We sell pool equipment to private pool owners through dealers and want our own tracked robot that cleans pools underwater, fed through a floating lead. Owners are tired of brushing and vacuuming by hand.

1. Volume is 20,000 a year.
2. It cleans the floor and walls of pools up to 10 × 5 m and 2.5 m deep. In a two-hour cycle every spot should get three passes on average, without remote control.
3. It pumps at least 10 m³/h through a clean filter and holds at least 4 litres of debris.
4. The owner empties the filter from above, without tools and with the robot standing upright.
5. Our existing pool-side box supplies 24 V DC, 100 W at most. Its 13 m floating cable (2 × 1.5 mm²) ends in a keyed two-pole watertight connector. The box stands 1.5 m from the water, at the middle of a short side. The robot must reach the far corners.
6. Without its lead it fits a storage space of 450 × 450 mm, 400 mm high, with the handle up. Dry mass is 7.5 kg at most.
7. It is lifted out by one handle with up to 11 litres of water still inside, a pull of 170 N.
8. It works in chlorinated water of 5 to 36 °C, lies in the sun between uses, and is IP68 at 2.5 m. It sinks on its own when put in.
9. A dealer can change tracks, wheels and brushes with a screwdriver.
10. The maker is a plastics moulder with a small metal shop. Its presses take moulds with at most four moving side pieces, and assembly is by hand.

**Design reasoning**

## What the pool asks for

Floor and walls come to 50 + 75 = 125 m². Three passes with a 0.3 m wide suction band need 1,250 m of travel, or 10.4 m/min over two hours. I aim for about 14 m/min.

From the box to the far corner the cable needs 1.5 + 10.3 + 2.5 = 14.3 m. The box gives 13 m, so the robot carries 3 m of its own.

The load cases are:
- 170 N on the handle
- 25 kPa of water on the dry housing
- a jammed track

## One motor, and what follows from it

| Choice | Taken | Alternative | Why it loses |
|---|---|---|---|
| Drive | One motor for pump and tracks | Pump motor and two track motors | Three sealed shafts instead of two, and three motors to control; its better steering isn't needed for random coverage |
| Steering | Reversing, with lost motion to one track | Both tracks fixed to one roller | Runs back along its own line |
| Pump | Axial, with blades that fold over | Fixed propeller | Pumps downward on every second run, so nothing is picked up |
| | | Straight-vaned radial wheel | Pumps both ways, but throws water sideways and needs a collector round it |
| Reduction | Worm 24:1, then spur 17:32 | Bevel pair of 4:1 and spurs | Still needs a further 6:1 stage in the dry case |
| Filter | Basket under a top lid | Tray in the belly | The robot must be turned over |

The motor stands upright at the rear. Its upper shaft turns the impeller and its lower shaft the worm. The basket fills the space in front.

## Torque and power

The ratio is 24 × 32/17 = 45.2, so 2,500 rpm gives 55 rpm at the rear roller. A wheel moves 25 track teeth of 9.9 mm per turn: 13.7 m/min.

The pump takes about 0.19 N m, the seals 0.02 and the gears 0.06. That is 0.27 of the motor's 0.32 N m. At 55% gear efficiency the roller gets 0.06 × 45.2 × 0.55 = 1.5 N m. The robot weighs about 3 N under water and the jet presses with about 4 N. Even if suction doubles that to 15 N, tracks with a friction of 1 slip at 15 × 0.039 = 0.6 N m.

There is no slip clutch. In a jam with the pump dry, the current limit lets about 7 N m through. At the roller gear's 32 mm pitch radius that is 220 N, and 220/(12 × 2 × 0.29) = 32 MPa in the pinion's teeth. Glass-filled PBT, with a tensile strength of about 120 MPa, bears that in a rare jam. The worm wheel's teeth see more, about 120 MPa; soft phosphor bronze yields little above that, so hard-drawn bar must be specified.

## Zigzag without a second motor

The right rear wheel is fixed to the rear roller, and the right track follows it. The left rear wheel turns freely on that roller until a dog catches it, 300° after each reversal. The left track turns the front roller, whose right wheel idles. So the right track runs 248 × 300/360 = 207 mm alone. With tracks 369 mm apart that turns the robot by 32° at most. I expect about 20°, since the free left track is dragged along.

## Pumping upward in both directions

Four blades stand on hinges 0.3 mm thick. Water lays each one back by 71° onto a rib, which leaves a pitch of 19° whichever way the shaft turns. Four blades also suit a mould with four side pieces. The impeller is 62.8 mm across and drops in through the 63 mm outlet.

At an estimated 13 m³/h, water enters the 150 × 26 mm throat at 0.93 m/s. Two slit skirts, 84 mm apart and 4 mm above the floor, narrow the suction to a band.

## Keeping the motor dry and cool

Motor, board and worm gear share one case. Its cover has 12 screws and a 3 mm O-ring in a 2.3 mm groove, a squeeze of 23%. Each shaft leaves through two lip seals. The rest of the body is flooded, and the roller journals run in acetal bushes wetted by the pool. An aluminium saddle and gap filler take heat to the wet rear wall. I estimate the motor at 40 K above the water.

## Basket, lid and handle

The basket is about 210 × 158 × 190 mm inside, 6.3 litres gross and over 5 after chamfer, collar and corners. A rubber flap keeps debris in. Six ribs guide the basket home.

The handle's stubs sit in the shell under caps of the pump cover. Taken as a beam on two pins, the hollow grip sees 170 × 254/4 = 10,800 N mm, or about 10 MPa before its corners are rounded.

## Materials and processes at 20,000 a year

| Pieces | Material | Process and what it asks |
|---|---|---|
| Chassis, shell, pump cover, grille, handle, side supports and covers, wheels, gear guard, badge | ASA, for sun | Injection moulding; draft, even walls, cored bosses |
| Lid | PC | Injection moulding |
| Motor case and cover, roller plugs | PP-GF30 | Injection moulding; one slide forms the case's shaft seats in line |
| Bushes, sleeves, guide rollers, roller gear, latch, basket handles | Acetal | Injection moulding |
| Pinion | PBT-GF30 | Injection moulding |
| Impeller, float halves | PP | Injection moulding |
| Basket and its lid | PP | Moulded onto die-cut mesh |
| Tracks | TPU | Moulded as loops, stripped off a core |
| Brushes, skirts | TPE | Injection moulding |
| Grip rings, trim floats, float core | Foam | Foamed in shut moulds |
| Flaps | EPDM | Die-cut sheet |
| Roller tubes; heat sink | PVC; aluminium 6063-T6 | Extruded profile, sawn |
| Worm; output shaft | Stainless 420; 316 | Turned; worm hardened |
| Worm wheel | Phosphor bronze | Turned, broached, hobbed |
| Motor bracket; flap strips | Stainless 304; 316 | Stamped |
| Control board | FR4 | Etched and placed |

Bought: brushless motor with Hall sensors, bearings 686 and 688, seals, gland, connectors, plug, pins and screws.

## Lead and wiring

The lead leaves the rear deck beside the outlet and carries a ball float. A gland with strain relief takes it into the case. Cable resistance is about 0.4 Ω, so 3.6 A loses 1.5 V and leaves 22.5 V. Supply, motor and sensor leads have separate keyed plugs on the board.

## Building and servicing it

1. Fit drain flap and skirts to the chassis.
2. Build the motor block: worm wheel, output shaft and seals, then motor, board and cover. Screw it in from above.
3. Fit the shell with its trim floats.
4. Hang both rollers under the chassis and close them in with the side supports.
5. Add guide rollers, wheels, tracks and side covers.
6. Fit handle, pump cover, impeller and grille, then basket and lid.

The ball float goes on last: a slit 1.2 mm wide, from the bore of its foam core to one side, lets the core slip over the wired lead. Without the slit it would have to be threaded on before the lead is wired, and the top shell after it, since the core doesn't pass that shell's 26 mm hole. The lead's plug, 24 mm across, does.

To empty the filter, the owner lays the handle back, opens the lid and lifts the basket out. One screw frees a side cover and its track. Brushes slide off once the wheels, side support and plug or sleeve at that end are out.

## Check against the brief

| Need | Verdict |
|---|---|
| Three passes in 2 h | To be tested; 13.7 × 120 × 0.3/125 = 3.9 on average, without slip or stops |
| Walls | Not shown: the jet's 4.2 N are less than the 7 N that the fins take; to be tested once fins and suction are settled |
| 10 m³/h | To be tested; estimate 13 |
| 4 litres | Met, over 5 |
| Emptying from above | Met |
| 100 W | Met running: 24 × 3.6 = 86 W. Open in overload: 24 × 4.1 = 98 W leaves 1.6% for the limit's tolerance, which must be worked out, or the limit lowered |
| Reach | Met, 16 m against 14.3 |
| Size | Met: 400 wide, 364 long over the brushes, 360 high with the fins unbent |
| 7.5 kg | 6.5 kg estimated; to be weighed |
| 170 N lift | To be tested at stubs and caps |
| IP68, heat, sinking | To be tested |
| Chlorine and sun | To be tested: chlorine attacks acetal and ages the NBR seals, so their grades must be settled by soaking; the PC lid, PP float and acetal latch need UV-stabilised grades |
| Screwdriver service | Met |
| Four side pieces in a mould | To be tested for the brushes, whose soft fins must strip from their mould; track, basket and impeller use four |

Weak spots that remain:
- **Wall grip.** The jet gives 3.6 kg/s × 1.16 m/s = 4.2 N. Holding 3 N on a wall with that alone needs a friction of 0.71; suction must supply the margin.
- **Brushes.** Bending the fins down to track level takes about 7 N, nearly all of the 3 + 4.2 N available without suction. On a wall only the 4.2 N press, so the tracks don't reach it. Before release the fins must become softer or shorter, or a sum must show that suction adds the rest.
- **Pump efficiency.** About 6 W reaches the water from 50 W at the shaft, the price of flat reversing blades.
- **Firmware.** It is still to be written. If it only held the average supply current to 4.1 A, short overloads would get through, and a board limit of 4.5 A would let them reach 108 W. So the board's own limit is 4.1 A: 24 × 4.1 = 98 W.

design.py (build123d, millimetres) builds the pieces and their assembly, and ends with product, the parts list, where each made piece names the folder of its shop programs. Its other words: bodies: what moves as one, the first standing still; joins: how the copies of a body hold; joints: a tree, each at 0 in the pose drawn; after: joints that move first; holds_by: the pair that keeps a setting, or hand, or load; flexible: thin and springy; stops: copies that meet at the end of a range; couples: gears, screws, belts and cables; followers: pushed along until they touch; rolls: how it runs on the floor; cables: drawn only; order: each copy with the way it comes from, and how far; show: about six seconds of the product at work; comes_out: pulls right out; along: threaded on before the wire is fixed; pushed: stays until it is moved on; limbs: a latch, tab or flap that bends as part of its piece; yearly: how many are made in a year; spec: the ratings, loads, sizes and flows of such a product; drives: what moves each axis. Part 1 of 3:

FILE: design.py
"""Tracked pool cleaner with one motor, a top-loading filter basket and a floating lead.

x runs across, y to the rear (the handle end); heights count from the underside of the tracks.
The soft brush fins reach below the tracks. They are drawn unbent, as when the robot is carried; set down, it bends them and runs on its tracks.
"""
from functools import cache
from math import acos, asin, atan, atan2, cos, degrees, hypot, pi, radians, sin, tan

from build123d import *


# ---- Mouldings and screws
WALL = 2.5
DRAFT = 1
RIB = 1.5
BOSS_D, PILOT_D, CLEAR_D, SCREW_L = 7.6, 3.1, 4.3, 16  # for screws 3.9 x 16
SMALL_BOSS_D, SMALL_PILOT_D, SMALL_CLEAR_D = 6, 2.3, 3.3  # for screws 2.9
TOWER_D, TOWER_BORE, TOWER_BOSS, TOWER_DRAFT = 13.5, 8.8, 18, 0.7  # hollow screw towers with a boss on top
WELL_D, WELL_BORE, SPIGOT = 12.4, 8.2, 2  # the screw wells that stand on them

# ---- Running gear
AXLE_Y, AXLE_Z = 135, 42
SIDE_X = 158  # face of the chassis that a side support lies on
SUPPORT_R, SUPPORT_DEPTH, SUPPORT_DRAFT, PLATE = 40, 11, 3, 3  # PLATE: floor of a support, and a side cover
TRACK_X, TRACK_W = 170, 29
TRACK_TEETH, WHEEL_TEETH = 81, 25  # inner teeth
TRACK_BACK, TRACK_ROOT, TRACK_TIP = 41.3, 38.9, 36.3  # radii round a wheel
TRACK_RIBS, TRACK_RIB_W = 102, 1.4
WHEEL_R, WHEEL_W, WHEEL_DISH, WHEEL_FLUTES = 36, 30, 3, 36
TEETH_FROM, TEETH_TO = 5.5, 23.5  # across wheel and track
WHEEL_SEAT = 21.5  # where its screw bears
GUIDE_R, GUIDE_W, GUIDE_FROM, STUB_D = 16, 18, 15, 10  # guide rollers
TOP_GUIDE = (45, 106)
LOW_GUIDE_Z = AXLE_Z - TRACK_TIP + GUIDE_R
GUIDES = [TOP_GUIDE, (-2, LOW_GUIDE_Z), (-55, LOW_GUIDE_Z)]
SIDE_SCREWS = [(-68, 66), (66, 68), (-28, 44), (52, 38)]
SIDE_BOSS_L, SIDE_DOWEL_PLAY = 14, 0.1  # the two upper bosses are dowels
COVER_X, COVER_SCREW, DIMPLE_R = 197.5, (0, 59), 14.5
NOTCH, NOTCH_BAR_YS = [(44, 0), (58, 21), (90, 21), (104, 0)], (66, 74, 82)  # side suction
TUBE_AF, TUBE_WALL, TUBE_END = 50, 3, 154  # eight-sided roller tube
JOURNAL_D, BUSH_D, BUSH_L, DRIVE_AF = 18, 23, 14, 11
JOURNAL_L, DRIVE_L, BUSH_FLANGE_D, PLUG_FLANGE_D, PLUG_DEPTH = 16.5, 16, 30, 62, 20
JOURNAL_PLAY, BUSH_PRESS = 0.25, 0.05
LOOSE_DISC_D, LOOSE_PIN_L, FINGER_RADII, FINGER_L = 38, 34, (13.5, 16.5), 11  # the plug of a wheel that turns apart from its roller
LOST_MOTION, DOG_ANGLE = 300, 12  # degrees that the left track waits after each reversal
FLOOD_R, FLOOD_D = 17, 4  # holes through which the tubes fill and drain
BRUSH_R, SLEEVE_R, FIN_T, FIN_ROWS, FIN_SLANT = 47, 29.5, 1.4, 18, 20  # 55 Shore A: about 7 N bend the fins down to the tracks
MID_BRUSH_L, REAR_BRUSH_L, RING_W, RING_R = 124, 114, 19, 42
OUTER_BRUSH_L = TUBE_END - MID_BRUSH_L / 2 - RING_W

# ---- Body lines seen from the side: apex y, apex z, rise before it, fall behind it, half length of the blend
SLOPE = 0.25
BELT_LINE = (42, 173.5, 0.26, 0.03, 40)
RIM_LINE = (58, 258, SLOPE, 0.35, 35)
STEP_LINE = (45, 135, SLOPE, 0.45, 18)
# Corners of the outlines seen from above, right half: nose, front corner, flank, rear corner, tail; nose and tail stay 3 behind the tracks
BELT = [(0, -177, 115), (168, -167, 118), (171, 42, 173.5), (165, 172, 169.5), (0, 175, 169.5)]
RIM = [(0, -158, 204), (135, -149, 206), (141, 58, 258), (137, 157, 223), (0, 162, 221.5)]
KEEL = [(0, -149, 12), (160, -140, 12), (161, 42, 12), (159, 147, 12), (0, 151, 12)]
BLENDS = [(0.59, 0.41), (0.28, 0.2), (0.3, 0.5), (0.37, 0.63)]  # share of each edge that its two corners round off
CHASSIS_WALL, SHELL_WALL, OVERHANG = 3, 3, 0.8
FLOOR_Z, ARCH_R, LIP_Z = 12, 51, 86
SHELL_SCREWS = [(x * s, y, z) for x, y, z in ((70, -140, 201), (125.5, 69.5, 180)) for s in (-1, 1)]  # seats, under the lid and the handle's roots
TRIM_X, TRIM_W, TRIM_YS, TRIM_Z = 128, 14, (-70, 22), 175  # trim floats under the rim
TRIM_PEG_YS, TRIM_PEG_D, TRIM_PEG_L = (-50, 2), 4.4, 24

# ---- Underside
INTAKE_W, INTAKE_L, INTAKE_Y, THROAT_Z = 150, 26, 12, 52
SKIRT_YS, SKIRT_Z, SKIRT_L, SKIRT_SLIT_PITCH = (-12, 72), 4, 300, 25
SKIRT_PLUG_XS, SKIRT_PLUG_D = range(-140, 141, 40), 4
SPRUE_Y, SPRUE_D = 42, 3.8  # the pip through which the chassis is filled
DRAIN_Y, DRAIN_XS, DRAIN_SCREW_Y, FLAP_SCREW_XS = -54, (-57, -19, 19, 57), -30, (-60, 0, 60)
FLAP_T, FLAP_R, FLAP_HOLE_D = 1.5, 4, 5
FLAP_SEAT, STRIP_L, STRIP_W, STRIP_T, STRIP_R = 1.2, 132, 9, 1, 2  # a strip seats on three studs and squeezes the flap by a fifth

# ---- Top: opening, lid, latch, pump deck, handle
OPENING = (120, -131, 48)  # half width, front, rear
LEDGE_INSET, LEDGE_DROP, RIM_T = 7, 1.5, 4
LEDGE_SLOTS = [(48, -144), (88, -138)]
LID_RISE, LID_REAR, LID_OPEN = 17, 52, 110
PANEL_HALF, PANEL_FRONT, PANEL_DEPTH = 82, -110, 2
VENT_Y, VENT_D, VENT_SLIT_X, VENT_SLIT_W, LID_RIB_XS = -45, 4, 100, 2, range(-60, 61, 20)
HINGE_Y, HINGE_Z, HINGE_R, PIN_D, PIN_L = 68, 265.2, 3.6, 3, 24
HINGE_FROM, EAR_W, LID_STOP_Y, LID_STOP_Z, LID_STOP_FOOT = 68, 6, 73.9, 269, 4.6
LATCH_HALF, LATCH_TIP, LATCH_FACE, LATCH_REAR = 53.5, -156, -141, -130.3
TONGUE_HALF, TONGUE_T, TONGUE_TIP, BARB, BARB_RAMP, LATCH_GIVE = 31, 1.1, 5.5, 1.7, 40, 6.5
LATCH_SCREWS, LATCH_SEAT_Z = [(-43, -123), (43, -123)], 219.5
BADGE_Y, BADGE_W, BADGE_L, BADGE_H = -120, 56, 16, 4
DECK_HALF, DECK_FRONT, DECK_REAR, DECK_Z, DECK_FALL, TRAY_Z = 114.3, 57, 147, 261, 0.115, 226
DECK_PITCH, DECK_HOLE = 6.5, 4
DECK_SCREWS, DECK_SEAT_Z = [(s * x, y) for x, y in ((102.5, 72), (62, 134)) for s in (-1, 1)], 244
DECK_BOSS_D, DECK_RIB_XS = 9.4, (71.5, 84.5)
OUTLET_R, OUTLET_Z = 31.5, 268
BOWL_R, BOWL_OUT_R, BOWL_Z, BOWL_DRAFT, MOUTH_Z, MOUTH_R = 32.3, 35.6, 245, 0.5, 217, 2.2  # the pump's bowl and its rounded mouth
GRILLE_H, GRILLE_LEGS, CATCH_Z = 8, 3, 249
GRILLE_LEG_R, GRILLE_CATCH = OUTLET_R - 0.2, CATCH_Z - OUTLET_Z - 0.1
PIVOT_Y, PIVOT_Z, PIVOT_R, ROOT_R, ROOT_WEB = 72, 243, 6.5, 8, 2.6
HANDLE_ANGLE, HANDLE_DOWN, HANDLE_UP = 78, 38, 92
HANDLE_INNER, HANDLE_W, HANDLE_ROOT_W, HANDLE_REACH, HANDLE_BEND = 119, 16, 13, 104, 37
HANDLE_FRONT, HANDLE_BACK, HANDLE_WALL = 12, 20, 3.2
LEAD_D, LEAD_X, LEAD_Y, GROMMET_D = 7, 85, 122, 26
BALL_R, BALL_H, BALL_Z = 25, 62, 291  # its height when it floats upright
BALL_GRIP_D = LEAD_D - 0.3  # the halves pinch the lead
BALL_SWING, BALL_PIVOT = 140, (150, 245)  # out of the water it hangs down behind

# ---- Filter basket
BASKET = (110, -124, 44)  # half width, front and rear of its wall at BASKET_REF_Z
BASKET_REF_Z, BASKET_Z, BASKET_DRAFT, BASKET_WALL, BASKET_RADII = 250, 34, 1.5, 2, (34, 16)
BASKET_ZERO = (-160, -175)  # the basket's own zero, outside its front left corner
BASKET_CHAMFER = ((-122, 116), (-57, BASKET_Z))  # clears the front brush
BAND_H, BAND_OUT, SEAT_DEPTH, BASKET_DROP = 24, 1.7, 10, 2
BAND_STEPS, BAND_STEP = (7, 16, 20, BAND_H), 0.4  # how far below the rim each rib of the band ends, and how far the next lies back
MESH_T, MESH_R, MESH_LAP, COLLAR_Z = 0.5, 1, 3, 56
FUNNEL_H, FUNNEL_ANGLE, BASKET_PLAY, LEAD_IN, LEAD_IN_H = 8, 35, 1, 14, 28  # the collar's mouth, and the chassis' guide ribs
HOOK_XS, HOOK_BARB, FRONT_SKIRT_H, FRONT_SKIRT_TAPER = (-50, 50), 0.8, 5, 18  # of the basket's lid
TAB_HALF, TAB_OUT, KEEPER_YS = 8, 4.6, (-76, 14)
CLASP_T, CLASP_L, CLASP_ARM, CLASP_BARB, CLASP_EYE = 1.7, 28, 12, 1.1, 7
GRIP_YS, GRIP_T, GRIP_LEG, GRIP_TRAVEL, GRIP_POST_D, GRIP_POST_DROP = (-54, 16), 3, 11, 24, 5.3, 15

# ---- Motor block and gearing
MOTOR_Y, MOTOR_D, MOTOR_Z, MOTOR_L, MOTOR_PILOT_D, MOTOR_SCREW_X = 109, 63, 120, 70, 25, 18
MOTOR_RPM, MOTOR_SHAFT_TOP = 2500, 228
SINK_Z, SINK_H, SINK_HALF, SINK_T, SINK_BACK, SINK_NECK, SINK_WRAP = 124, 54, 52, 3, 37.6, 14, 70  # heat sink; SINK_BACK from the motor's axis
WORM_MODULE, WORM_D, WORM_WHEEL_TEETH, WORM_WHEEL_W, WORM_L, WORM_HUB_L = 1.25, 12, 24, 10, 20, 12
WORM_ENTRY = 2.8  # the motor goes in this far forward, and is then pushed into mesh
WORM_TIP, WORM_ROOT, WORM_GAP, WORM_BACKLASH = WORM_D + 2 * WORM_MODULE, WORM_D - 2.5 * WORM_MODULE, 0.95, 0.1
WORM_BORE, WORM_CHAMFER, WORM_NECK, WORM_NECK_D, WORM_SET_Z = 6, 0.3, 5, 8.7, 18.5
WORM_ANGLE = degrees(asin(WORM_MODULE / WORM_D))
WORM_LEAD = pi * WORM_MODULE / cos(radians(WORM_ANGLE))
WORM_WHEEL_R = WORM_MODULE * WORM_WHEEL_TEETH / 2 / cos(radians(WORM_ANGLE))
WORM_WHEEL_TIP, WORM_WHEEL_HUB_D, WORM_WHEEL_HUB_L = 2 * (WORM_WHEEL_R + WORM_MODULE), 8, 0.9
OUTPUT_Y, OUTPUT_Z, WHEEL_ROOM_R = MOTOR_Y + WORM_D / 2 + WORM_WHEEL_R + 0.05, 91, 16.8
# The spur gears stand 0.25 further apart than their pitch circles ask; the fits between them add up to 0.35 either way
MODULE, PINION_TEETH, GEAR_TEETH, GEAR_BACKLASH = 2, 17, 32, 0.2
GEAR_X, GEAR_W, GEAR_HUB_R = 23.5, 12, 28.9
GEAR_HUB = TUBE_END - REAR_BRUSH_L
RATIO = WORM_WHEEL_TEETH * GEAR_TEETH / PINION_TEETH
GUARD_WALL, GUARD_R, GUARD_HALF, GUARD_PLAY = 2, 35, 20.5, 0.8  # the room round the roller gear, and before and behind the pinion
GUARD_EAR_R, GUARD_EAR_ANGLES = 40, (40, 140, 220, 320)
BEARING_W, END_SEAT_X, SEAT_X, BEARING_PRESS = 5, -6, 7, 0.006  # the faces of bearings 686 and 688 that look at the worm wheel
SEAL_W, SEAL_WALL, SEAT_PRESS, RETAINER_T = 4, 4, 0.08, 0.8
MOTOR_SHAFT_D, SEAL_TRACK_D, SEAL_BORE_L, SEAL_BOSS_D = 8, 10, 2 * SEAL_W + 2, 22
SEAL_X = SEAT_X + BEARING_W + 0.2
HEX_AF, HEX_PLAY, SQUARE_AF, SHAFT_END, SEAL_CONE_L = 6.5, 0.05, 7, 31, 1.8
SHAFT_STEPS = [(5.99, END_SEAT_X - BEARING_W), (7.4, END_SEAT_X + 0.2), (8 + BEARING_PRESS, WORM_WHEEL_W / 2), (SEAL_TRACK_D, SEAT_X + BEARING_W), (9, GEAR_X), (0, SHAFT_END)]  # diameter from each place on
SHAFT_CHAMFER, SHAFT_TAP_L, SHAFT_DRILL_L = 0.4, 7.5, 10
CASE = (105, 75, 147.3)  # half width, front and rear of the dry room at its floor
CASE_R, CASE_Z, CASE_TOP, CASE_DRAFT, CASE_WALL, CASE_LID_T = 14, 112, 194, 0.7, 3.4, 3.5
CORD_D, GROOVE_W, GROOVE_DEPTH, GROOVE_FROM = 3, 3.9, 2.3, 2.8
CASE_SCREW_OUT, CASE_FLANGE_T, CASE_BOSS_L, GUSSET_T, GUSSET_L = 10.2, 5.5, 16, 3, 32
CASE_SCREWS = [(x, y) for x in (-75, -25, 25, 75) for y in (CASE[1] - CASE_SCREW_OUT, CASE[2] + CASE_SCREW_OUT)]
CASE_SCREWS += [(s * (CASE[0] + CASE_SCREW_OUT), y) for s in (-1, 1) for y in (90, 132)]
CASE_MOUNTS = [(s * x, y, CASE_Z + SPIGOT + WALL) for x, y in ((50, 60), (120, 111)) for s in (-1, 1)]  # seats, outside the seal
BRACKET_T, BRACKET_X, BRACKET_Y, BRACKET_R, DOWEL_D = 2, 48, 13, 3, 4
BRACKET_SCREWS = [(s * BRACKET_X, MOTOR_Y + t * BRACKET_Y) for s in (-1, 1) for t in (-1, 1)]
BOARD_W, BOARD_L, BOARD_T, BOARD_R, BOARD_HOLE_D, BOARD_AT = 64, 62, 1.6, 6, 3.2, (71, 111, 134)
BOARD_HOLES = [(s * 27, t * 26.5) for s in (-1, 1) for t in (-1, 1)]
# Connectors on the board: middle of the row of pins, its angle, poles, pitch, and height with the plug in
SUPPLY_PORT, MOTOR_PORT, SENSOR_PORT = ((10, 23), 0, 2, 5.08, 22), ((0, -25), 0, 3, 3.96, 16.5), ((-27.5, -3), -90, 6, 2.5, 9.8)
MOTOR_PIN_HOLE_D = 1.7
VOLTS, MOTOR_AMPS = 24, 4.3
IMPELLER_Z, IMPELLER_R, IMPELLER_HUB_R, IMPELLER_BOSS_R, IMPELLER_WALL, DRUM_Z, BLADES = 208, 31.4, 15, 6.3, 2, 210, 4
BLADE_Z, BLADE_DROOP, BLADE_FOLD = 232.5, 12, 71  # the hinge lines meet on the axis at BLADE_Z and fall outward; a blade folds so far each way
BLADE_AHEAD, BLADE_BEHIND, BLADE_TAIL_R = 8, 25, 31  # its reach on either side of the hinge line; standing, its tail passes the grille's legs
BLADE_T, BLADE_BEVEL, BLADE_ROOT, BLADE_SWEEP = 2.2, 30, 5, 5
FILM_T, FILM_LAND, HEEL_T = 0.3, 1.5, 1.8  # a blade's living hinge
BLADE_NOSE = [(IMPELLER_HUB_R + 1, FILM_LAND / 2), (IMPELLER_HUB_R + 1 + BLADE_SWEEP, -BLADE_AHEAD)]  # the swept edge that hangs beside the drum
GLAND_D, DESICCANT_AT = 12, (-93, 111, CASE_Z + WALL)

ALONG_Z = (Align.CENTER, Align.CENTER, Align.MIN)
REACH = 260  # further than any piece


# ---------------------------------------------------------------- features that many pieces share
def slope(angle):
    return tan(radians(angle))


def peg(d, z0, z1, draft=DRAFT, mode=Mode.ADD):
    """A round boss or hole at the current locations: d across at z0, narrowing toward z1."""
    radii = (d / 2, d / 2 - abs(z1 - z0) * slope(draft))[:: 1 if z1 > z0 else -1]
    with Locations((0, 0, min(z0, z1))):
        if draft:
            Cone(*radii, abs(z1 - z0), align=ALONG_Z, mode=mode)
        else:
            Cylinder(d / 2, abs(z1 - z0), align=ALONG_Z, mode=mode)


def hole(d, z0, z1, draft=0):
    peg(d, z0, z1, draft, Mode.SUBTRACT)


def pilot(d, mouth, floor):
    """A cored hole for a thread-forming screw: d across at its middle."""
    hole(d + abs(floor - mouth) * slope(0.5), mouth, floor, 0.5)


def outline(points, radii=0):
    """A face in the XY plane through the points, with its corners rounded."""
    face = Face(Wire.make_polygon([(*p, 0) for p in points]))
    for point, r in zip(points, radii if isinstance(radii, (list, tuple)) else [radii] * len(points)):
        if r:
            face = face.fillet_2d(r, [min(face.vertices(), key=lambda v: hypot(v.X - point[0], v.Y - point[1]))])
    return face if face.normal_at().Z > 0 else -face


def oblong(x0, x1, y0, y1, r=0, r_rear=None):
    r_rear = r if r_rear is None else r_rear
    return outline([(x0, y0), (x1, y0), (x1, y1), (x0, y1)], [r, r, r_rear, r_rear])


def disc(r, x=0, y=0):
    return Face(Wire.make_circle(r)).moved(Pos(x, y))


def polar(r, angle):
    return r * cos(radians(angle)), r * sin(radians(angle))


def sector(r0, r1, start, end):
    """A piece of a ring, between two angles."""
    inner, outer = ([(*polar(r, a), 0) for a in (start, (start + end) / 2, end)] for r in (r0, r1))
    return Face(Wire([Edge.make_three_point_arc(*outer), Edge.make_line(outer[2], inner[2]), Edge.make_three_point_arc(*inner[::-1]), Edge.make_line(inner[0], outer[0])]))


def corners_of(af, sides):
    r = af / 2 / cos(pi / sides)
    return [(r * cos((2 * k + 1) * pi / sides), r * sin((2 * k + 1) * pi / sides)) for k in range(sides)]


def regular(af, sides):
    return outline(corners_of(af, sides))


def grown(face, by):
    result = Face(face.outer_wire().offset_2d(by, kind=Kind.INTERSECTION))
    return result if result.normal_at().Z > 0 else -result


def drawn(face, z0, z1, draft=0):
    """The face at z0, drawn to z1; a positive draft narrows it on the way, a negative one widens it."""
    length = abs(z1 - z0)
    if draft < 0:
        return drawn(grown(face, length * slope(-draft)), z1, z0, -draft)
    solid = Solid.extrude_taper(face, (0, 0, length), draft) if draft else Solid.extrude(face, (0, 0, length))
    return (solid if z1 > z0 else solid.mirror(Plane.XY)).moved(Pos(Z=z0))


def brick(x0, x1, y0, y1, z0, z1, draft=0, r=0):
    return drawn(oblong(min(x0, x1), max(x0, x1), min(y0, y1), max(y0, y1), r), z0, z1, draft)


def across(face, x0=-REACH, x1=REACH):
    """A side view (y, z), drawn across the robot."""
    return drawn(face, x0, x1).moved(Plane.YZ.location)


def turned(points, radii=0):
    """A half section (r, z), revolved about z."""
    return Solid.revolve(outline(points, radii).moved(Plane.XZ.location), 360, Axis.Z)


def both_sides(*solids):
    return [*solids, *(s.mirror(Plane.YZ) for s in solids)]


def ring_of(solid, count, start=0):
    return [solid.rotate(Axis.Z, start + 360 * k / count) for k in range(count)]


def cut(solids):
    add(solids, mode=Mode.SUBTRACT)


def keep(solid):
    add(solid, mode=Mode.INTERSECT)


def common(first, *others):
    for other in others:
        first = Compound(first.intersect(other).solids())
    return first


def less(first, *others):
    result = first.cut(*others)
    return Compound(result.solids())


def height(y, line):
    apex_y, apex_z, rise, fall, blend = line
    d = y - apex_y
    return apex_z + (rise if d < 0 else -fall) * d - (rise + fall) * max(blend - abs(d), 0) ** 2 / (4 * blend)


def line_face(line, lift=0):
    apex_y, apex_z, _, _, blend = line
    a, b, c, d = ((y, height(y, line) + lift) for y in (-REACH, apex_y - blend, apex_y + blend, REACH))
    foot = Wire.make_polygon([c, d, (REACH, -100), (-REACH, -100), a, b], close=False)
    face = Face(Wire([Edge.make_bezier(b, (apex_y, apex_z + lift), c), *foot.edges()]))
    return face if face.normal_at().Z > 0 else -face


@cache
def under(line, lift=0):
    """All that lies below a body line."""
    return across(line_face(line, lift))


def below(z_of_y, lift=0):
    """All that lies below a plane that rises or falls to the rear."""
    return across(outline([(-REACH, -100), (REACH, -100), *((y, z_of_y(y) + lift) for y in (REACH, -REACH))]))


def inset(corners, by, lift=0):
    return [(x and x - by, y + by * (1, 1, 0, -1, -1)[k], z + lift) for k, (x, y, z) in enumerate(corners)]


def contour(corners):
    """A closed outline round five corners and their mirror images, each corner blended."""
    loop = [Vector(c) for c in corners] + [Vector(-x, y, z) for x, y, z in corners[3:0:-1]]
    shares = BLENDS + [b[::-1] for b in BLENDS[::-1]]
    edges = []
    for k, here in enumerate(loop):
        ahead = loop[(k + 1) % 8]
        leave, arrive = here + (ahead - here) * shares[k][0], ahead + (here - ahead) * shares[k][1]
        edges.append(Edge.make_bezier(here + (loop[k - 1] - here) * shares[k - 1][1], here, leave))
        if sum(shares[k]) < 0.99:
            edges.append(Edge.make_line(leave, arrive))
    return Wire(edges)


def hull(lower, upper, z0, z1):
    """The ruled body through two outlines, from z0 to z1."""
    def level(z):
        return [(a[0] + (b[0] - a[0]) * t, a[1] + (b[1] - a[1]) * t, z) for a, b in zip(lower, upper) for t in [(z - a[2]) / (b[2] - a[2])]]
    return Solid.make_loft([contour(level(z0)), contour(level(z1))], ruled=True)


def slab(corners, z0, z1, lean=0):
    """An outline drawn upright from z0 to z1, leaning in by that much at the top."""
    return hull([(x, y, z0) for x, y, _ in corners], [(x, y, z1) for x, y, _ in inset(corners, lean)], z0, z1)


def rim_plane(y):
    return RIM_LINE[1] + SLOPE * (y - RIM_LINE[0])


def basket_top(y):
    return rim_plane(y) - BASKET_DROP


def trim_top(y):
    return rim_plane(y) - RIM_T


def deck(y):
    return DECK_Z - DECK_FALL * (y - DECK_FRONT)


def gear_face(module, teeth, shift, backlash, phase=0, helix=0):
    """Involute teeth of 20 degrees, the first one at the angle phase."""
    pitch_r = module * teeth / 2 / cos(radians(helix))
    pressure = atan(slope(20) / cos(radians(helix)))
    base_r, tip_r, root_r = pitch_r * cos(pressure), pitch_r + module * (1 + shift), pitch_r - module * (1.25 - shift)
    start_r = max(base_r, root_r + 0.01)

    def half(r):
        roll = acos(min(base_r / r, 1))
        return (pi / 2 + 2 * shift * slope(20)) / teeth - backlash / 2 / pitch_r + tan(pressure) - pressure - tan(roll) + roll

    def at(r, angle):
        return (r * cos(angle), r * sin(angle), 0)

    edges, mid_r = [], start_r + (tip_r - start_r) * 0.45
    for k in range(teeth):
        a = radians(phase) + 2 * pi * k / teeth
        low = start_r if start_r - root_r > 0.3 else root_r
        for side in (-1, 1):
            edges.append(Edge.make_three_point_arc(*(at(r, a + side * half(r)) for r in (low, mid_r, tip_r))))
            if low > root_r:
                edges.append(Edge.make_line(at(root_r, a + side * half(low)), at(low, a + side * half(low))))
        edges.append(Edge.make_three_point_arc(*(at(tip_r, a + s * half(tip_r)) for s in (-1, 0, 1))))
        edges.append(Edge.make_three_point_arc(at(root_r, a + half(low)), at(root_r, a + pi / teeth), at(root_r, a + 2 * pi / teeth - half(low))))
    face = Face(Wire(edges))
    return face if face.normal_at().Z > 0 else -face


# ---------------------------------------------------------------- chassis and shell
def arches(wall=0):
    """The room of the two brushes under the chassis."""
    r, lean = ARCH_R + wall, radians(8)
    touch = (AXLE_Y - r * cos(lean), AXLE_Z + r * sin(lean))
    rest = outline([touch, (touch[0] - (touch[1] + 20) * tan(lean), -20), (REACH, -20), (REACH, LIP_Z + wall), (AXLE_Y, LIP_Z + wall), (AXLE_Y, AXLE_Z)])
    rear = across(disc(r, AXLE_Y, AXLE_Z).fuse(rest).clean().face())
    return [rear, rear.mirror(Plane.XZ)]


@cache
def chassis_body(wall=0, top=200):
    """The tub's outside, or with a wall the room in it, before its top edge is cut."""
    with BuildPart() as body:
        add(hull(inset(KEEL, wall), inset(BELT, wall + OVERHANG), FLOOR_Z + wall, top))
        cut(arches(wall))
        step = line_face(STEP_LINE, wall).moved(Plane.YZ.location)
        flank = Plane((SIDE_X - wall * 0.85, 0, STEP_LINE[1]), z_dir=(1, 0, -slope(0.55) * bool(wall)))
        recess = Solid.extrude(step.moved(Pos(SIDE_X - 10, 0, -3)), (40, 0, 12)).split(flank)
        cut(both_sides(recess))
    return body.part


def tower_tops():
    return [(x, y, seat - WALL) for x, y, seat in SHELL_SCREWS + CASE_MOUNTS]


def screw_well(x, y, seat, top):
    """A tube that stands on a tower's boss, so that its screw is driven from above."""
    return drawn(disc(WELL_D / 2, x, y), seat - WALL - SPIGOT, top, -TOWER_DRAFT)


def well_core(x, y, seat, top):
    """The room of a screw well, out to the middle of its wall."""
    return drawn(disc((WELL_D + WELL_BORE) / 4, x, y), seat - WALL / 2, top, -TOWER_DRAFT)


def bore_well(x, y, seat, top):
    with Locations((x, y)):
        hole(WELL_BORE, seat, top, -TOWER_DRAFT)
        hole(CLEAR_D, seat - WALL - 1, seat + 1)
        hole(BOSS_D + 0.35, seat - WALL, seat - WALL - SPIGOT - 1, -5)


def gear_window(out=0):
    """Where the gearbox and pinion reach down to the roller gear."""
    return oblong(-17 - out, GEAR_HUB + 1 + out, 94.5 - out, OUTPUT_Y + GUARD_HALF + out, 3 + out)


def throat(out=0):
    return oblong(-INTAKE_W / 2 - out, INTAKE_W / 2 + out, INTAKE_Y - INTAKE_L / 2 - out, INTAKE_Y + INTAKE_L / 2 + out, 5 + out)


def guide_rib(wall, foot, hold):
    """A rib along y that stands before a wall of the basket from foot to hold, and leans away above it."""
    def beside(z, out=0):
        return wall + BASKET_PLAY + out + (z - BASKET_REF_Z) * slope(BASKET_DRAFT), z
    top = hold + LEAD_IN_H
    back = beside(top, LEAD_IN + 3)[0]
    side_view = outline([beside(foot), beside(hold), beside(top, LEAD_IN), (back, top), (back + (top - foot) * slope(DRAFT), foot)])
    return common(across(side_view), brick(-0.6, 0.6, 0, REACH, top, foot, -0.5))


def basket_guides():
    """They bring the basket's collar within 1.5 of the throat before the two meet; those at front and rear lean on screw towers."""
    half, front, rear = BASKET
    hold = THROAT_Z + 4
    return both_sides(guide_rib(half, FLOOR_Z + 1, hold).rotate(Axis.Z, -90).moved(Pos(Y=INTAKE_Y)),
                      guide_rib(rear, FLOOR_Z + 1, hold).moved(Pos(CASE_MOUNTS[1][0])),
                      guide_rib(-front, LIP_Z, hold + BASKET_CHAMFER[0][1] - BASKET_Z).rotate(Axis.Z, 180).moved(Pos(SHELL_SCREWS[1][0])))


def make_chassis():
    with BuildPart() as chassis:
        add(common(chassis_body(), under(BELT_LINE, -0.15)))
        cut(chassis_body(CHASSIS_WALL, 205))
        # Screw towers, gear collar, intake throat, and the ribs that guide and carry the basket
        inside = [drawn(disc(TOWER_D / 2, x, y), z - TOWER_BOSS, FLOOR_Z + 1, -TOWER_DRAFT) for x, y, z in tower_tops()]
        inside.append(drawn(gear_window(2.2), CASE_Z - 0.2, 50, -0.6))
        add([less(s, *arches(CHASSIS_WALL / 2)) for s in inside + basket_guides()])
        add([drawn(throat(2.2), THROAT_Z - 2, FLOOR_Z + 1, -DRAFT), drawn(throat(2.2), THROAT_Z - 2, THROAT_Z, 25)])
        add(both_sides(brick(86, 86 + RIB, -52, 34, BASKET_Z, FLOOR_Z + 1, -0.6)))
        cut(drawn(gear_window(), CASE_Z, 45, -0.6))
        cut(drawn(throat(), THROAT_Z + 1, FLOOR_Z - 1, -DRAFT))
        # Holes for the skirts' plugs, and the quick drain
        with Locations([(x, y) for x in SKIRT_PLUG_XS for y in SKIRT_YS]):
            hole(SKIRT_PLUG_D, FLOOR_Z - 1, FLOOR_Z + CHASSIS_WALL + 0.1)
        with Locations((0, SPRUE_Y)):
            peg(SPRUE_D, FLOOR_Z + 0.5, FLOOR_Z - FLAP_SEAT)
        for x, y, z in tower_tops():
            with Locations((x, y)):
                hole(TOWER_BORE, z - TOWER_BOSS - WALL, FLOOR_Z - 1, -TOWER_DRAFT)
                peg(BOSS_D, z, z - TOWER_BOSS - 0.5, -DRAFT)
                pilot(PILOT_D, z + 1, z - 15)
        cut([brick(x - 16, x + 16, DRAIN_Y - 11, DRAIN_Y + 11, FLOOR_Z - 1, FLOOR_Z + 4, r=3) for x in DRAIN_XS])
        with Locations([(x, DRAIN_SCREW_Y) for x in FLAP_SCREW_XS]):
            peg(SMALL_BOSS_D + 0.3, FLOOR_Z + 1, FLOOR_Z + 11)
            peg(FLAP_HOLE_D, FLOOR_Z + 0.5, FLOOR_Z - FLAP_SEAT)
            pilot(SMALL_PILOT_D, FLOOR_Z - 2, FLOOR_Z + 9)
        # Bosses that locate and hold the side supports
        for side in (-1, 1):
            with Locations([Plane((side * SIDE_X, y, z), z_dir=(side, 0, 0)) for y, z in SIDE_SCREWS]):
                peg(BOSS_D + 0.4, -0.5, SIDE_BOSS_L)
                pilot(PILOT_D, SIDE_BOSS_L + 1, -0.3)
    return chassis.part


def make_skirt():
    """The two skirts narrow the suction to a band; their soft, slit blades fold back over a pebble or a drain cover"""
    drop, foot = SKIRT_Z - FLOOR_Z, 1.5
    half = [(4, 0), (4, 0.2 - foot), (0.8, -foot), (0.5, drop)]
    plug = turned([(0, -1), (SKIRT_PLUG_D / 2, -1), (SKIRT_PLUG_D / 2, CHASSIS_WALL), (SKIRT_PLUG_D / 2 + 0.7, CHASSIS_WALL), (1.2, CHASSIS_WALL + 4), (0, CHASSIS_WALL + 4)])
    with BuildPart() as skirt:
        add(across(outline(half + [(-y, z) for y, z in half[::-1]]), -SKIRT_L / 2, SKIRT_L / 2))
        add([plug.moved(Pos(x)) for x in SKIRT_PLUG_XS])
        cut([brick(x - 0.6, x + 0.6, -5, 5, drop - 1, -foot - 0.5) for x in range(SKIRT_SLIT_PITCH - SKIRT_L // 2, SKIRT_L // 2, SKIRT_SLIT_PITCH)])
    return skirt.part


def tray(out=0):
    """Outline of the pump deck."""
    return oblong(-DECK_HALF - out, DECK_HALF + out, DECK_FRONT - out, DECK_REAR + out, max(4 + out, 1), 36 + out)


def opening(out=0):
    half, front, rear = OPENING
    return oblong(-half - out, half + out, front - out, rear + out, 40 + out, 10 + out)


def well(wall=0):
    """The pocket of the handle's right root: its front and rear faces are the handle's stops."""
    r = ROOT_R + 0.05 + wall
    def face_point(angle, side, z):
        a = radians(angle)
        return (PIVOT_Y + (z - PIVOT_Z) / tan(a) + side * r / sin(a), z)
    floor, top = PIVOT_Z - ROOT_R - 1 - wall, 275
    side_view = outline([face_point(HANDLE_UP, -1, floor), face_point(HANDLE_DOWN, 1, floor), face_point(HANDLE_DOWN, 1, top), face_point(HANDLE_UP, -1, top)])
    return common(across(side_view), brick(HANDLE_INNER - 0.5 - wall, HANDLE_INNER + HANDLE_ROOT_W + 0.4 + wall, 40, 140, floor - 1, top + 1, -DRAFT))


CATCH_Y = LATCH_FACE + TONGUE_T + 0.2
CATCH_UNDER = rim_plane(CATCH_Y) - RIM_T


def latch_pocket(wall=0):
    """The tongue's pocket; it is open only at the catch, where the tongue covers it, so that the pump draws no water through it."""
    floor = CATCH_UNDER - TONGUE_TIP - 0.8 - wall
    return brick(-TONGUE_HALF - 2 - wall, TONGUE_HALF + 2 + wall, LATCH_FACE - 6.5 - wall, CATCH_Y + 10 * slope(3), CATCH_UNDER + 10, floor, 3)


@cache
def shell_room(part=1.0):
    """The room under the shell; with part 0.5 it reaches to the middle of the walls."""
    wall = SHELL_WALL * part
    with BuildPart() as room:
        add(common(hull(inset(BELT, wall), inset(RIM, wall), 105, 270), under(RIM_LINE, -RIM_T + (1 - part) * 2.5)))
        cut(drawn(tray(WALL * part), TRAY_Z - WALL * part, 275, -DRAFT))
        cut(both_sides(well(2 * part)))
    return room.part


def make_shell():
    with BuildPart() as shell:
        add(common(hull(BELT, RIM, 110, 265), under(RIM_LINE)))
        fillet([e for e in shell.edges() if all(abs(p.Z - height(p.Y, RIM_LINE)) < 0.01 for p in (e @ 0, e @ 0.5, e @ 1)) and (e.length < 200 and abs((e @ 0).Y - (e @ 1).Y) > 1e-3 or abs((e @ 0.5).Y) > 140)], 2)
        cut(under(BELT_LINE))
        # Ledge for the lid, the raised pump deck and the pillars in front of the handle
        cut(less(common(slab(inset(RIM, LEDGE_INSET), 190, 270, -1.5), brick(-200, 200, -200, LID_REAR + 0.7, 180, 280)), under(RIM_LINE, -LEDGE_DROP)))
        add(common(drawn(tray(WALL + 0.6), TRAY_Z - 2, 265, 0.6), below(deck)))
        add(both_sides(brick(DECK_HALF + 1, 131, 53, 56.5, 249, DECK_Z, DRAFT, 1.2)))
        cut(shell_room())
        cut(drawn(tray(), TRAY_Z, 275, -0.6))
        cut(both_sides(well()))
        cut(drawn(opening(), 190, 270, -0.6))
        cut(both_sides(*(less(brick(x - 4.5, x + 4.5, y - 1, y + 1, 200, 220, -DRAFT, 0.8), below(rim_plane, -LEDGE_DROP - 1)) for x, y in LEDGE_SLOTS)))
        # Pocket for the latch, cradles for the handle's stubs, ways for pump bowl and lead
        add(common(latch_pocket(1.8), below(rim_plane, 0.5 - RIM_T)))
        cut(latch_pocket())
        cradle = outline([(PIVOT_Y - PIVOT_R - 0.2, PIVOT_Z), (PIVOT_Y + PIVOT_R + 0.2, PIVOT_Z), (PIVOT_Y + PIVOT_R + 0.7, 270), (PIVOT_Y - PIVOT_R - 0.7, 270)])
        cut(both_sides(across(cradle.fuse(disc(PIVOT_R + 0.2, PIVOT_Y, PIVOT_Z)).clean().face(), DECK_HALF - 1, HANDLE_INNER + 1)))
        with Locations((0, MOTOR_Y)):
            hole(2 * (BOWL_OUT_R - (OUTLET_Z - TRAY_Z) * slope(BOWL_DRAFT)) + 0.8, TRAY_Z - 4, TRAY_Z + 1)
        with Locations((LEAD_X, LEAD_Y)):
            hole(GROMMET_D, TRAY_Z - 4, TRAY_Z + 1)
        # Wells for its own screws, pegs for the trim floats, and bosses for the pump cover, the front ones ribbed for the handle's pull
        for x, y, seat in SHELL_SCREWS:
            add(common(screw_well(x, y, seat, PIVOT_Z), shell_room(0.5)))
            bore_well(x, y, seat, PIVOT_Z - 3)
        for y in TRIM_PEG_YS:
            with Locations((-TRIM_X, y), (TRIM_X, y)):
                peg(TRIM_PEG_D, trim_top(y) + 1, trim_top(y) - TRIM_PEG_L, 0.6)
        add(both_sides(brick(DECK_SCREWS[1][0], DECK_HALF + 1, PIVOT_Y - 1.2, PIVOT_Y + 1.2, TRAY_Z - 1, PIVOT_Z - PIVOT_R - 0.6, DRAFT)))
        with Locations(DECK_SCREWS):
            peg(DECK_BOSS_D, DECK_SEAT_Z - WALL, TRAY_Z - 1, -DRAFT)
            pilot(PILOT_D, DECK_SEAT_Z, TRAY_Z)
    return shell.part


def make_trim_float():
    """Closed-cell foam, the same on both sides; the pair leaves the flooded robot about 3 N heavy, and rights it."""
    with BuildPart() as block:
        add(common(brick(-TRIM_W / 2, TRIM_W / 2, *TRIM_YS, TRIM_Z, 260, r=3), below(trim_top)))
        for y in TRIM_PEG_YS:
            with Locations((0, y)):
                hole(TRIM_PEG_D - 0.8, trim_top(y) - TRIM_PEG_L - 2, 260)
    return block.part


# ---------------------------------------------------------------- lid, latch, pump cover, grille, handle
def lid_skirt(wall=0):
    return hull(inset(RIM, LEDGE_INSET + 0.5 + wall, -LEDGE_DROP), inset(RIM, LEDGE_INSET + 10.5 + wall, LID_RISE), 190, 280)


def lid_body(wall=0):
    """The lid as a solid, or with a wall the room under it."""
    panel = oblong(-PANEL_HALF - wall, PANEL_HALF + wall, PANEL_FRONT - wall, 80, 32 + wall, 0)
    sunk = less(drawn(panel, 215, 280, -2), below(rim_plane, LID_RISE - PANEL_DEPTH - wall))
    return less(common(lid_skirt(wall * 1.1), under(RIM_LINE, LID_RISE - wall)), sunk)


def hinge_ears():
    return [(HINGE_FROM, HINGE_FROM + EAR_W), (HINGE_FROM + PIN_L - EAR_W, HINGE_FROM + PIN_L)]


def make_lid():
    with BuildPart() as lid:
        add(lid_body())
        cut(lid_body(WALL))
        # Stiffening rib; four keepers on it hold the basket and its lid down
        rib = less(drawn(oblong(-107, 107, -121, 90, 34, 0), 210, 275, -0.5), drawn(oblong(-106, 106, -120, 100, 33, 0), 205, 280, 0.5))
        keepers = both_sides(*(brick(100, 112, y - 8, y + 8, 262, 205, 2) for y in KEEPER_YS))
        add(less(common(rib, under(RIM_LINE, LID_RISE - 1), brick(-120, 120, -130, 42, 200, 280)), less(below(rim_plane, 7), *keepers), brick(-60, 60, -140, -100, 200, 280, DRAFT)))
        # Rear wall, which makes the pump draw through the intake
        add(common(brick(-160, 160, LID_REAR - 2, LID_REAR - 0.1, 272, 245, 0.6), lid_body(WALL / 2)))
        # Two slits in it let the air out at the lid's crest, so that the robot sinks
        cut(both_sides(common(brick(VENT_SLIT_X - VENT_SLIT_W / 2, VENT_SLIT_X + VENT_SLIT_W / 2, LID_REAR - 4, LID_REAR + 2, 272, 240, -0.6), lid_body(WALL))))
        add([common(brick(x - 0.8, x + 0.8, LID_REAR - 1, HINGE_Y - 2, 270, DECK_Z + 2, DRAFT), lid_body(WALL / 2)) for x in LID_RIB_XS])
        cut(under(RIM_LINE, 0.1 - LEDGE_DROP))
        # Behind the skirt only the top runs on to the hinge
        inner, outer = hinge_ears()
        cut(both_sides(brick(outer[1], 160, LID_REAR, 200, 275, 190, 0.6)))
        cut(brick(-160, 160, HINGE_Y, 200, 190, 280))
        cut(both_sides(brick(inner[1], outer[0], HINGE_Y - HINGE_R - 1.5, 200, 250, 280)))
        for x0, x1 in hinge_ears():
            ear = disc(HINGE_R, HINGE_Y, HINGE_Z).fuse(oblong(HINGE_Y - HINGE_R, HINGE_Y, HINGE_Z, HINGE_Z + HINGE_R)).clean().face()
            add(both_sides(across(ear, x0, x1)))
        for (x0, x1), play in ((inner, 0.2), (outer, 0.3)):
            cut(both_sides(across(disc((PIN_D + play) / 2, HINGE_Y, HINGE_Z), x0 - 0.01, x1 + 1)))
        # Gap and bosses for the latch, pad under the badge, and the vent in its dimple
        cut(brick(-LATCH_HALF - 0.5, LATCH_HALF + 0.5, -170, LATCH_REAR + 0.3, 232, 195, -DRAFT))
        for x, y in LATCH_SCREWS:
            with Locations((x, y)):
                peg(SMALL_BOSS_D, LATCH_SEAT_Z, rim_plane(y) + LID_RISE - 1.3, -DRAFT)
                pilot(SMALL_PILOT_D, LATCH_SEAT_Z - 1, LATCH_SEAT_Z + 8.2)
        add(drawn(badge_face(1.65), -0.5, 0.8, 16).moved(BADGE_AT))
        panel = rim_plane(VENT_Y) + LID_RISE - PANEL_DEPTH
        with Locations((0, VENT_Y)):
            peg(VENT_D + 4, panel - 1.5, panel - 6)
            hole(VENT_D, panel + 2, panel - 7, -DRAFT)
        with Locations(on_rim(VENT_Y, LID_RISE - PANEL_DEPTH)):
            Cone(4, 6, 0.8, align=(Align.CENTER, Align.CENTER, Align.MAX), mode=Mode.SUBTRACT)
    return lid.part


def on_rim(y, lift):
    return Pos(0, y, rim_plane(y) + lift) * Rot(X=degrees(atan(SLOPE)))


BADGE_AT = on_rim(BADGE_Y, LID_RISE)


def badge_face(by=0):
    return oblong(-BADGE_W / 2 + by, BADGE_W / 2 - by, -BADGE_L / 2 + by, BADGE_L / 2 - by, BADGE_L / 2 - by - 0.5)


def make_badge():
    with BuildPart() as badge:
        add(drawn(badge_face(), 0, BADGE_H, 3))
        fillet(badge.edges().group_by(Axis.Z)[-1], 1)
        cut(drawn(badge_face(1.65), 0, BADGE_H - 1.6, 2))
    return badge.part


def make_latch():
    back = LATCH_FACE + TONGUE_T
    with BuildPart() as latch:
        # Finger lip, face, cheeks and the two screw tabs
        add(less(common(drawn(oblong(-LATCH_HALF, LATCH_HALF, LATCH_TIP, LATCH_REAR, 9, 0), 210, 232), below(rim_plane, LID_RISE)), below(rim_plane, LID_RISE - WALL)))
        walls = [brick(TONGUE_HALF + 1.5, LATCH_HALF - 0.3, LATCH_FACE - 0.3, LATCH_FACE + 1.9, 228, 205, DRAFT),
                 brick(LATCH_HALF - 2.2, LATCH_HALF - 0.2, LATCH_FACE, LATCH_REAR - 0.1, 228, 205, 0.6),
                 across(outline([(LATCH_REAR - 2.2, 229), (LATCH_REAR - 2, LATCH_SEAT_Z - 2), (LATCH_REAR + 0.1, LATCH_SEAT_Z - 2), (LATCH_REAR, 229)]), TONGUE_HALF + 5, LATCH_HALF - 1)]
        add(both_sides(*(less(common(w, below(rim_plane, LID_RISE - 1)), below(rim_plane, 0.5 - LEDGE_DROP)) for w in walls)))
        add(both_sides(drawn(oblong(TONGUE_HALF + 5, LATCH_HALF - 3, LATCH_REAR - 1, -118.5, 0, 3), LATCH_SEAT_Z - 2, LATCH_SEAT_Z)))
        with Locations(LATCH_SCREWS):
            hole(SMALL_CLEAR_D, LATCH_SEAT_Z - 3, LATCH_SEAT_Z + 1)
        with Locations(on_rim(LATCH_REAR - 6, LID_RISE)):
            Cone(2, 3, 0.4, align=(Align.CENTER, Align.CENTER, Align.MAX), mode=Mode.SUBTRACT)
        # Springy tongue; its barb is ramped both ways, and lets go at about 25 N under the lip
        crest, tip = CATCH_UNDER - 0.05 - BARB * slope(BARB_RAMP), CATCH_UNDER - TONGUE_TIP
        add(across(outline([(LATCH_FACE - 0.3, 223.5), (LATCH_FACE, tip), (back - 0.3, tip), (CATCH_Y + BARB, crest - 0.6), (CATCH_Y + BARB, crest),
                            (back, crest + (BARB + 0.2) * slope(BARB_RAMP)), (back, 223.5)]), -TONGUE_HALF, TONGUE_HALF))
    return latch.part


def bowl_bore():
    """The room that the impeller turns in, open below, and over it a pocket for each catch of the grille."""
    r_mouth = BOWL_R + (CATCH_Z - MOUTH_Z) * slope(BOWL_DRAFT)
    bore = turned([(0, MOUTH_Z - 1), (BOWL_OUT_R, MOUTH_Z - 1), (BOWL_OUT_R, MOUTH_Z), (r_mouth, MOUTH_Z), (BOWL_R, CATCH_Z), (0, CATCH_Z)], [0, 0, 0, MOUTH_R, 0, 0])
    pockets = ring_of(brick(OUTLET_R - 2.5, BOWL_OUT_R, -4.5, 4.5, BOWL_Z - 1, CATCH_Z + 1, 3), GRILLE_LEGS, -90)
    return less(bore, less(drawn(disc(BOWL_OUT_R), BOWL_Z, OUTLET_Z), *pockets)).moved(Pos(0, MOTOR_Y))

def deck_holes():
    """Places of the perforations: a square grid, wherever nothing stands on or under the deck."""
    taken = [(0, MOTOR_Y, OUTLET_R + 6.5), (LEAD_X, LEAD_Y, 9), *((x, y, 9.8) for x, y in DECK_SCREWS), *((LEAD_X, y, 8) for y in (128, 134, 140))]
    field = tray(-6)
    spots = [(DECK_PITCH * (i + 0.5), 82 + DECK_PITCH * j) for i in range(-17, 17) for j in range(10)]
    return [(x, y) for x, y in spots if field.is_inside((x, y, 0)) and all(hypot(x - a, y - b) > r for a, b, r in taken)]


def make_pump_cover():
    with BuildPart() as cover:
        add(less(common(drawn(tray(-0.1), 240, 265), below(deck)), below(deck, -WALL)))
        # Outlet collar, and under it the pump's bowl
        joint = deck(MOTOR_Y + OUTLET_R) - WALL - 1
        bore = [(OUTLET_R, BOWL_Z), (OUTLET_R + 0.3, OUTLET_Z - GRILLE_H), (OUTLET_R + 1, OUTLET_Z - GRILLE_H), (OUTLET_R + 1.1, OUTLET_Z)]
        add(common(drawn(disc(BOWL_OUT_R, 0, MOTOR_Y), OUTLET_Z, MOUTH_Z, BOWL_DRAFT), below(deck, -1)))
        add(less(turned([(0, joint), (OUTLET_R + 3.3, joint), (OUTLET_R + 2.9, OUTLET_Z), (0, OUTLET_Z)]).moved(Pos(0, MOTOR_Y)), below(deck, -1)))
        cut(turned([(0, MOUTH_Z), (OUTLET_R, MOUTH_Z), *bore, (0, OUTLET_Z)]).moved(Pos(0, MOTOR_Y)))
        cut(bowl_bore())
        # Screw wells
        for x, y in DECK_SCREWS:
            add(common(turned([(0, DECK_SEAT_Z - WALL), (6, DECK_SEAT_Z - WALL), (6.4, 262), (0, 262)]).moved(Pos(x, y)), below(deck, -1)))
        with Locations(DECK_SCREWS):
            hole(8.2, DECK_SEAT_Z, 264, -DRAFT)
            hole(CLEAR_D, DECK_SEAT_Z - 4, DECK_SEAT_Z + 1)
        # Caps over the handle's stubs, each tied to the well beside it, and ribs under the lid's hinges
        add(both_sides(*(common(rib, below(deck, -1)) for rib in (
            brick(DECK_SCREWS[1][0] + 5.5, DECK_HALF - 2, PIVOT_Y - 1.2, PIVOT_Y + 1.2, 262, PIVOT_Z + PIVOT_R + 0.6, 0.6),
            *(brick(x - 0.8, x + 0.8, DECK_FRONT + 2, 112, 262, 247, 0.6) for x in DECK_RIB_XS)))))
        cap = common(brick(DECK_HALF - 3, DECK_HALF - 0.6, PIVOT_Y - PIVOT_R - 3, PIVOT_Y + PIVOT_R + 3, PIVOT_Z - 2, 262, -0.6), below(deck, -1))
        add(both_sides(less(cap, across(disc(PIVOT_R + 0.2, PIVOT_Y, PIVOT_Z)), brick(100, 120, PIVOT_Y - PIVOT_R - 0.2, PIVOT_Y + PIVOT_R + 0.2, PIVOT_Z - 3, PIVOT_Z))))
        # Hinge lugs, and the rib that the open lid leans on; a push of 11 N on the lid tips the robot before the rib is near its limit
        inner, outer = hinge_ears()
        foot = outline([(HINGE_Y - HINGE_R - 0.2, deck(HINGE_Y) - 1), (HINGE_Y + HINGE_R + 0.2, deck(HINGE_Y) - 1), (HINGE_Y + HINGE_R, HINGE_Z), (HINGE_Y - HINGE_R, HINGE_Z)])
        lug = across(foot.fuse(disc(HINGE_R, HINGE_Y, HINGE_Z)).clean().face(), inner[1] + 0.3, outer[0] - 0.3)
        add(both_sides(less(lug, across(disc(PIN_D / 2 - 0.04, HINGE_Y, HINGE_Z)))))
        cut(both_sides(brick(inner[1] + 2.6, outer[0] - 2.6, HINGE_Y - 1.8, HINGE_Y + 1.8, deck(HINGE_Y) - 4, HINGE_Z - HINGE_R, DRAFT)))
        base = deck(LID_STOP_Y) - 1
        stop = outline([(LID_STOP_Y, LID_STOP_Z), (LID_STOP_Y - 0.2, base), (LID_STOP_Y + LID_STOP_FOOT, base), (LID_STOP_Y + 2, LID_STOP_Z)])
        add(both_sides(common(across(stop), brick(22, outer[1] + 2, 60, 90, base - 1, LID_STOP_Z + 1, DRAFT))))
        # Slot for the lead, and the perforations
        cut(drawn(oblong(LEAD_X - 4.2, LEAD_X + 4.2, LEAD_Y - 4.2, 160, 4.1, 0), 240, 262))
        half = DECK_HOLE / 2
        cut([brick(x - half, x + half, y - half, y + half, deck(y) - 4, deck(y) + 1) for x, y in deck_holes()])
    return cover.part


def vane(r0, r1, sweep, z0, z1):
    """A curved blade from one ring to the next."""
    def at(r, angle):
        return (r * cos(radians(angle)), r * sin(radians(angle)), 0)
    spine = Edge.make_three_point_arc(at(r0, 0), at((r0 + r1) / 2, sweep * 0.62), at(r1, sweep))
    def section(half, z):
        sides = [[spine @ t + (spine % t).cross(Vector(0, 0, s)) + Vector(0, 0, z) for t in (0, 0.5, 1)] for s in (-half, half)]
        return Wire([Edge.make_three_point_arc(*sides[0]), Edge.make_line(sides[0][2], sides[1][2]), Edge.make_three_point_arc(*sides[1][::-1]), Edge.make_line(sides[1][0], sides[0][0])])
    return Solid.make_loft([section(0.55, z0), section(0.7, z1)], ruled=True)


def grille_slots():
    over_catch = turned([(GRILLE_LEG_R - 0.4, 1), (40, 1), (40, GRILLE_CATCH), (GRILLE_LEG_R - 0.1, GRILLE_CATCH)])
    return ring_of(common(over_catch, brick(20, 40, -4, 4, -30, 1, -DRAFT)), GRILLE_LEGS, -90)


def make_grille():
    rim_r, leg_r, catch = OUTLET_R + 0.8, GRILLE_LEG_R, GRILLE_CATCH
    with BuildPart() as grille:
        add(turned([(rim_r - 2.4, 0), (rim_r + 0.1, 0), (rim_r, -GRILLE_H), (rim_r - 2.3, -GRILLE_H)]))
        add(turned([(15.2, 0), (17, 0), (16.85, -GRILLE_H), (15.35, -GRILLE_H)]))
        add(turned([(0, 0), (5, 0), (4.85, -GRILLE_H), (3.1, -GRILLE_H), (3, -2), (0, -2)]))
        add(ring_of(vane(16.1, rim_r - 1.3, 26, -GRILLE_H + 0.5, 0), 18) + ring_of(vane(4.1, 16.1, 50, -GRILLE_H + 0.5, 0), 7))
        # Snap legs, each under a slot for the screwdriver
        leg = outline([(leg_r - 1.7, -GRILLE_H + 1), (leg_r, -GRILLE_H + 1), (leg_r - 0.1, catch), (leg_r + 0.9, catch), (leg_r + 0.9, catch - 0.8), (leg_r - 0.6, catch - 3.4), (leg_r - 1.5, catch - 3.4)])
        add(ring_of(common(Solid.revolve(leg.moved(Plane.XZ.location), 360, Axis.Z), brick(20, 40, -3.5, 3.5, 0, -30, 0.6)), GRILLE_LEGS, -90))
        cut(grille_slots())
    return grille.part


def handle_body(depth, round_r, wall=0):
    """One half of the loop: y along the legs from the pivot, z out of the seam; with a wall, the room in it."""
    def section(width, deep):
        x0, x1, top = HANDLE_INNER + wall, HANDLE_INNER + width - wall, deep - wall
        lean, r = top * slope(2), max(min(round_r, width / 2 - 1.5) - wall, 1)
        return outline([(x0, 0), (x1, 0), (x1 - lean, top), (x0 + lean, top)], [0, 0, r, r]).moved(Plane.XZ.location)
    bend_x, bend_y = HANDLE_INNER + HANDLE_W / 2 - HANDLE_BEND, HANDLE_REACH - HANDLE_BEND
    stations = [(-ROOT_R - 1, HANDLE_ROOT_W, ROOT_R), (16, HANDLE_ROOT_W, ROOT_R), (50, HANDLE_W, depth), (bend_y, HANDLE_W, depth)]
    faces = [section(w, d).moved(Pos(Y=y)) for y, w, d in stations]
    axis = Axis((bend_x, bend_y, 0), (0, 0, 1))
    nose = across(disc(ROOT_R - wall + 0.01).fuse(oblong(0, 200, -50, 50)).clean().face())
    leg = common(Solid.make_loft([f.outer_wire() for f in faces], ruled=True), nose)
    with BuildPart() as body:
        add(both_sides(leg, Solid.revolve(faces[-1], 90, axis)))
        add(Solid.extrude(faces[-1].rotate(axis, 90), (-2 * bend_x, 0, 0)))
    return body.part


HANDLE_PINS = [(x, HANDLE_REACH) for x in (-70, 0, 70)] + [(s * (HANDLE_INNER + HANDLE_W / 2), 58) for s in (-1, 1)]


def handle_half(depth, round_r):
    with BuildPart() as half:
        add(handle_body(depth, round_r))
        stub = turned([(0, DECK_HALF - 4.3), (PIVOT_R, DECK_HALF - 4), (PIVOT_R, HANDLE_INNER + HANDLE_WALL), (0, HANDLE_INNER + HANDLE_WALL)]).moved(Rot(Y=90))
        bore = turned([(0, DECK_HALF - 2.3), (PIVOT_R - HANDLE_WALL, DECK_HALF - 2), (PIVOT_R - HANDLE_WALL, HANDLE_INNER - 0.3), (0, HANDLE_INNER)]).moved(Rot(Y=90))
        add(both_sides(stub.split(Plane.XY)))
        cut(both_sides(bore))
        # A web across each root carries the stub's load to the outer wall
        web = brick(-REACH, REACH, -ROOT_WEB / 2, ROOT_WEB / 2, ROOT_R, -1, DRAFT)
        cut(less(handle_body(depth, round_r, HANDLE_WALL), web))
    return half.part


def make_handle_front():
    with BuildPart() as half:
        add(handle_half(HANDLE_FRONT, 6.5))
        with Locations(HANDLE_PINS):
            peg(3.6, 0, HANDLE_FRONT - 1, -DRAFT)
            peg(2.9, 0, -3, 0)
        with Locations([(x, HANDLE_REACH) for x in (-84, -30, 30, 84)]):
            hole(2.5, HANDLE_FRONT - 4, HANDLE_FRONT + 1)
    return half.part


def make_handle_back():
    with BuildPart() as half:
        add(handle_half(HANDLE_BACK, 4))
        with Locations(HANDLE_PINS):
            peg(6, 0, HANDLE_BACK - 1, -0.6)
            hole(3.1, -1, HANDLE_BACK - HANDLE_WALL - 1, 0.5)
        # The legs fill and drain at their roots
        with Locations([(s * (HANDLE_INNER + HANDLE_ROOT_W / 2), 5) for s in (-1, 1)]):
            hole(2.5, ROOT_R - 4, ROOT_R + 1)
    return half.part


# ---------------------------------------------------------------- tracks and what carries them (x: to the rear, y: up, z: outward)
def loop_wire(r):
    """The path round both wheels and the top guide roller, at the radius r from the axles."""
    circles = [((-AXLE_Y, AXLE_Z), r), ((AXLE_Y, AXLE_Z), r), (TOP_GUIDE, r - TRACK_TIP + GUIDE_R)]
    pairs = list(zip(circles, circles[1:] + circles[:1]))
    normals = [atan2(b[1] - a[1], b[0] - a[0]) - acos((ra - rb) / hypot(b[0] - a[0], b[1] - a[1])) for (a, ra), (b, rb) in pairs]
    def at(circle, angle):
        return (circle[0][0] + circle[1] * cos(angle), circle[0][1] + circle[1] * sin(angle), 0)
    edges = []
    for k, (a, b) in enumerate(pairs):
        turn = (normals[(k + 1) % 3] - normals[k]) % (2 * pi)
        edges += [Edge.make_line(at(a, normals[k]), at(b, normals[k])), Edge.make_three_point_arc(*(at(b, normals[k] + turn * t) for t in (0, 0.5, 1)))]
    return edges


def loop_face(r):
    return Face(Wire(loop_wire(r)))


def along_loop(r, distances):
    """Places along the loop from under the front axle, x along it and y inward."""
    edges, places = loop_wire(r), []
    for s in distances:
        s %= sum(e.length for e in edges)
        for edge in edges:
            if s <= edge.length:
                way = edge % (s / edge.length)
                places.append(Pos(edge @ (s / edge.length)) * Rot(Z=degrees(atan2(way.Y, way.X))))
                break
            s -= edge.length
    return places


def loop_length(r):
    return sum(e.length for e in loop_wire(r))


TRACK_PITCH = (loop_length(TRACK_TIP) - 2 * pi * TRACK_TIP) / (TRACK_TEETH - WHEEL_TEETH)  # whole teeth round loop and wheel
FRONT_PHASE = 2 * AXLE_Y / TRACK_PITCH % 1 * 360 / WHEEL_TEETH  # the tracks turn the front roller this far from the rear one
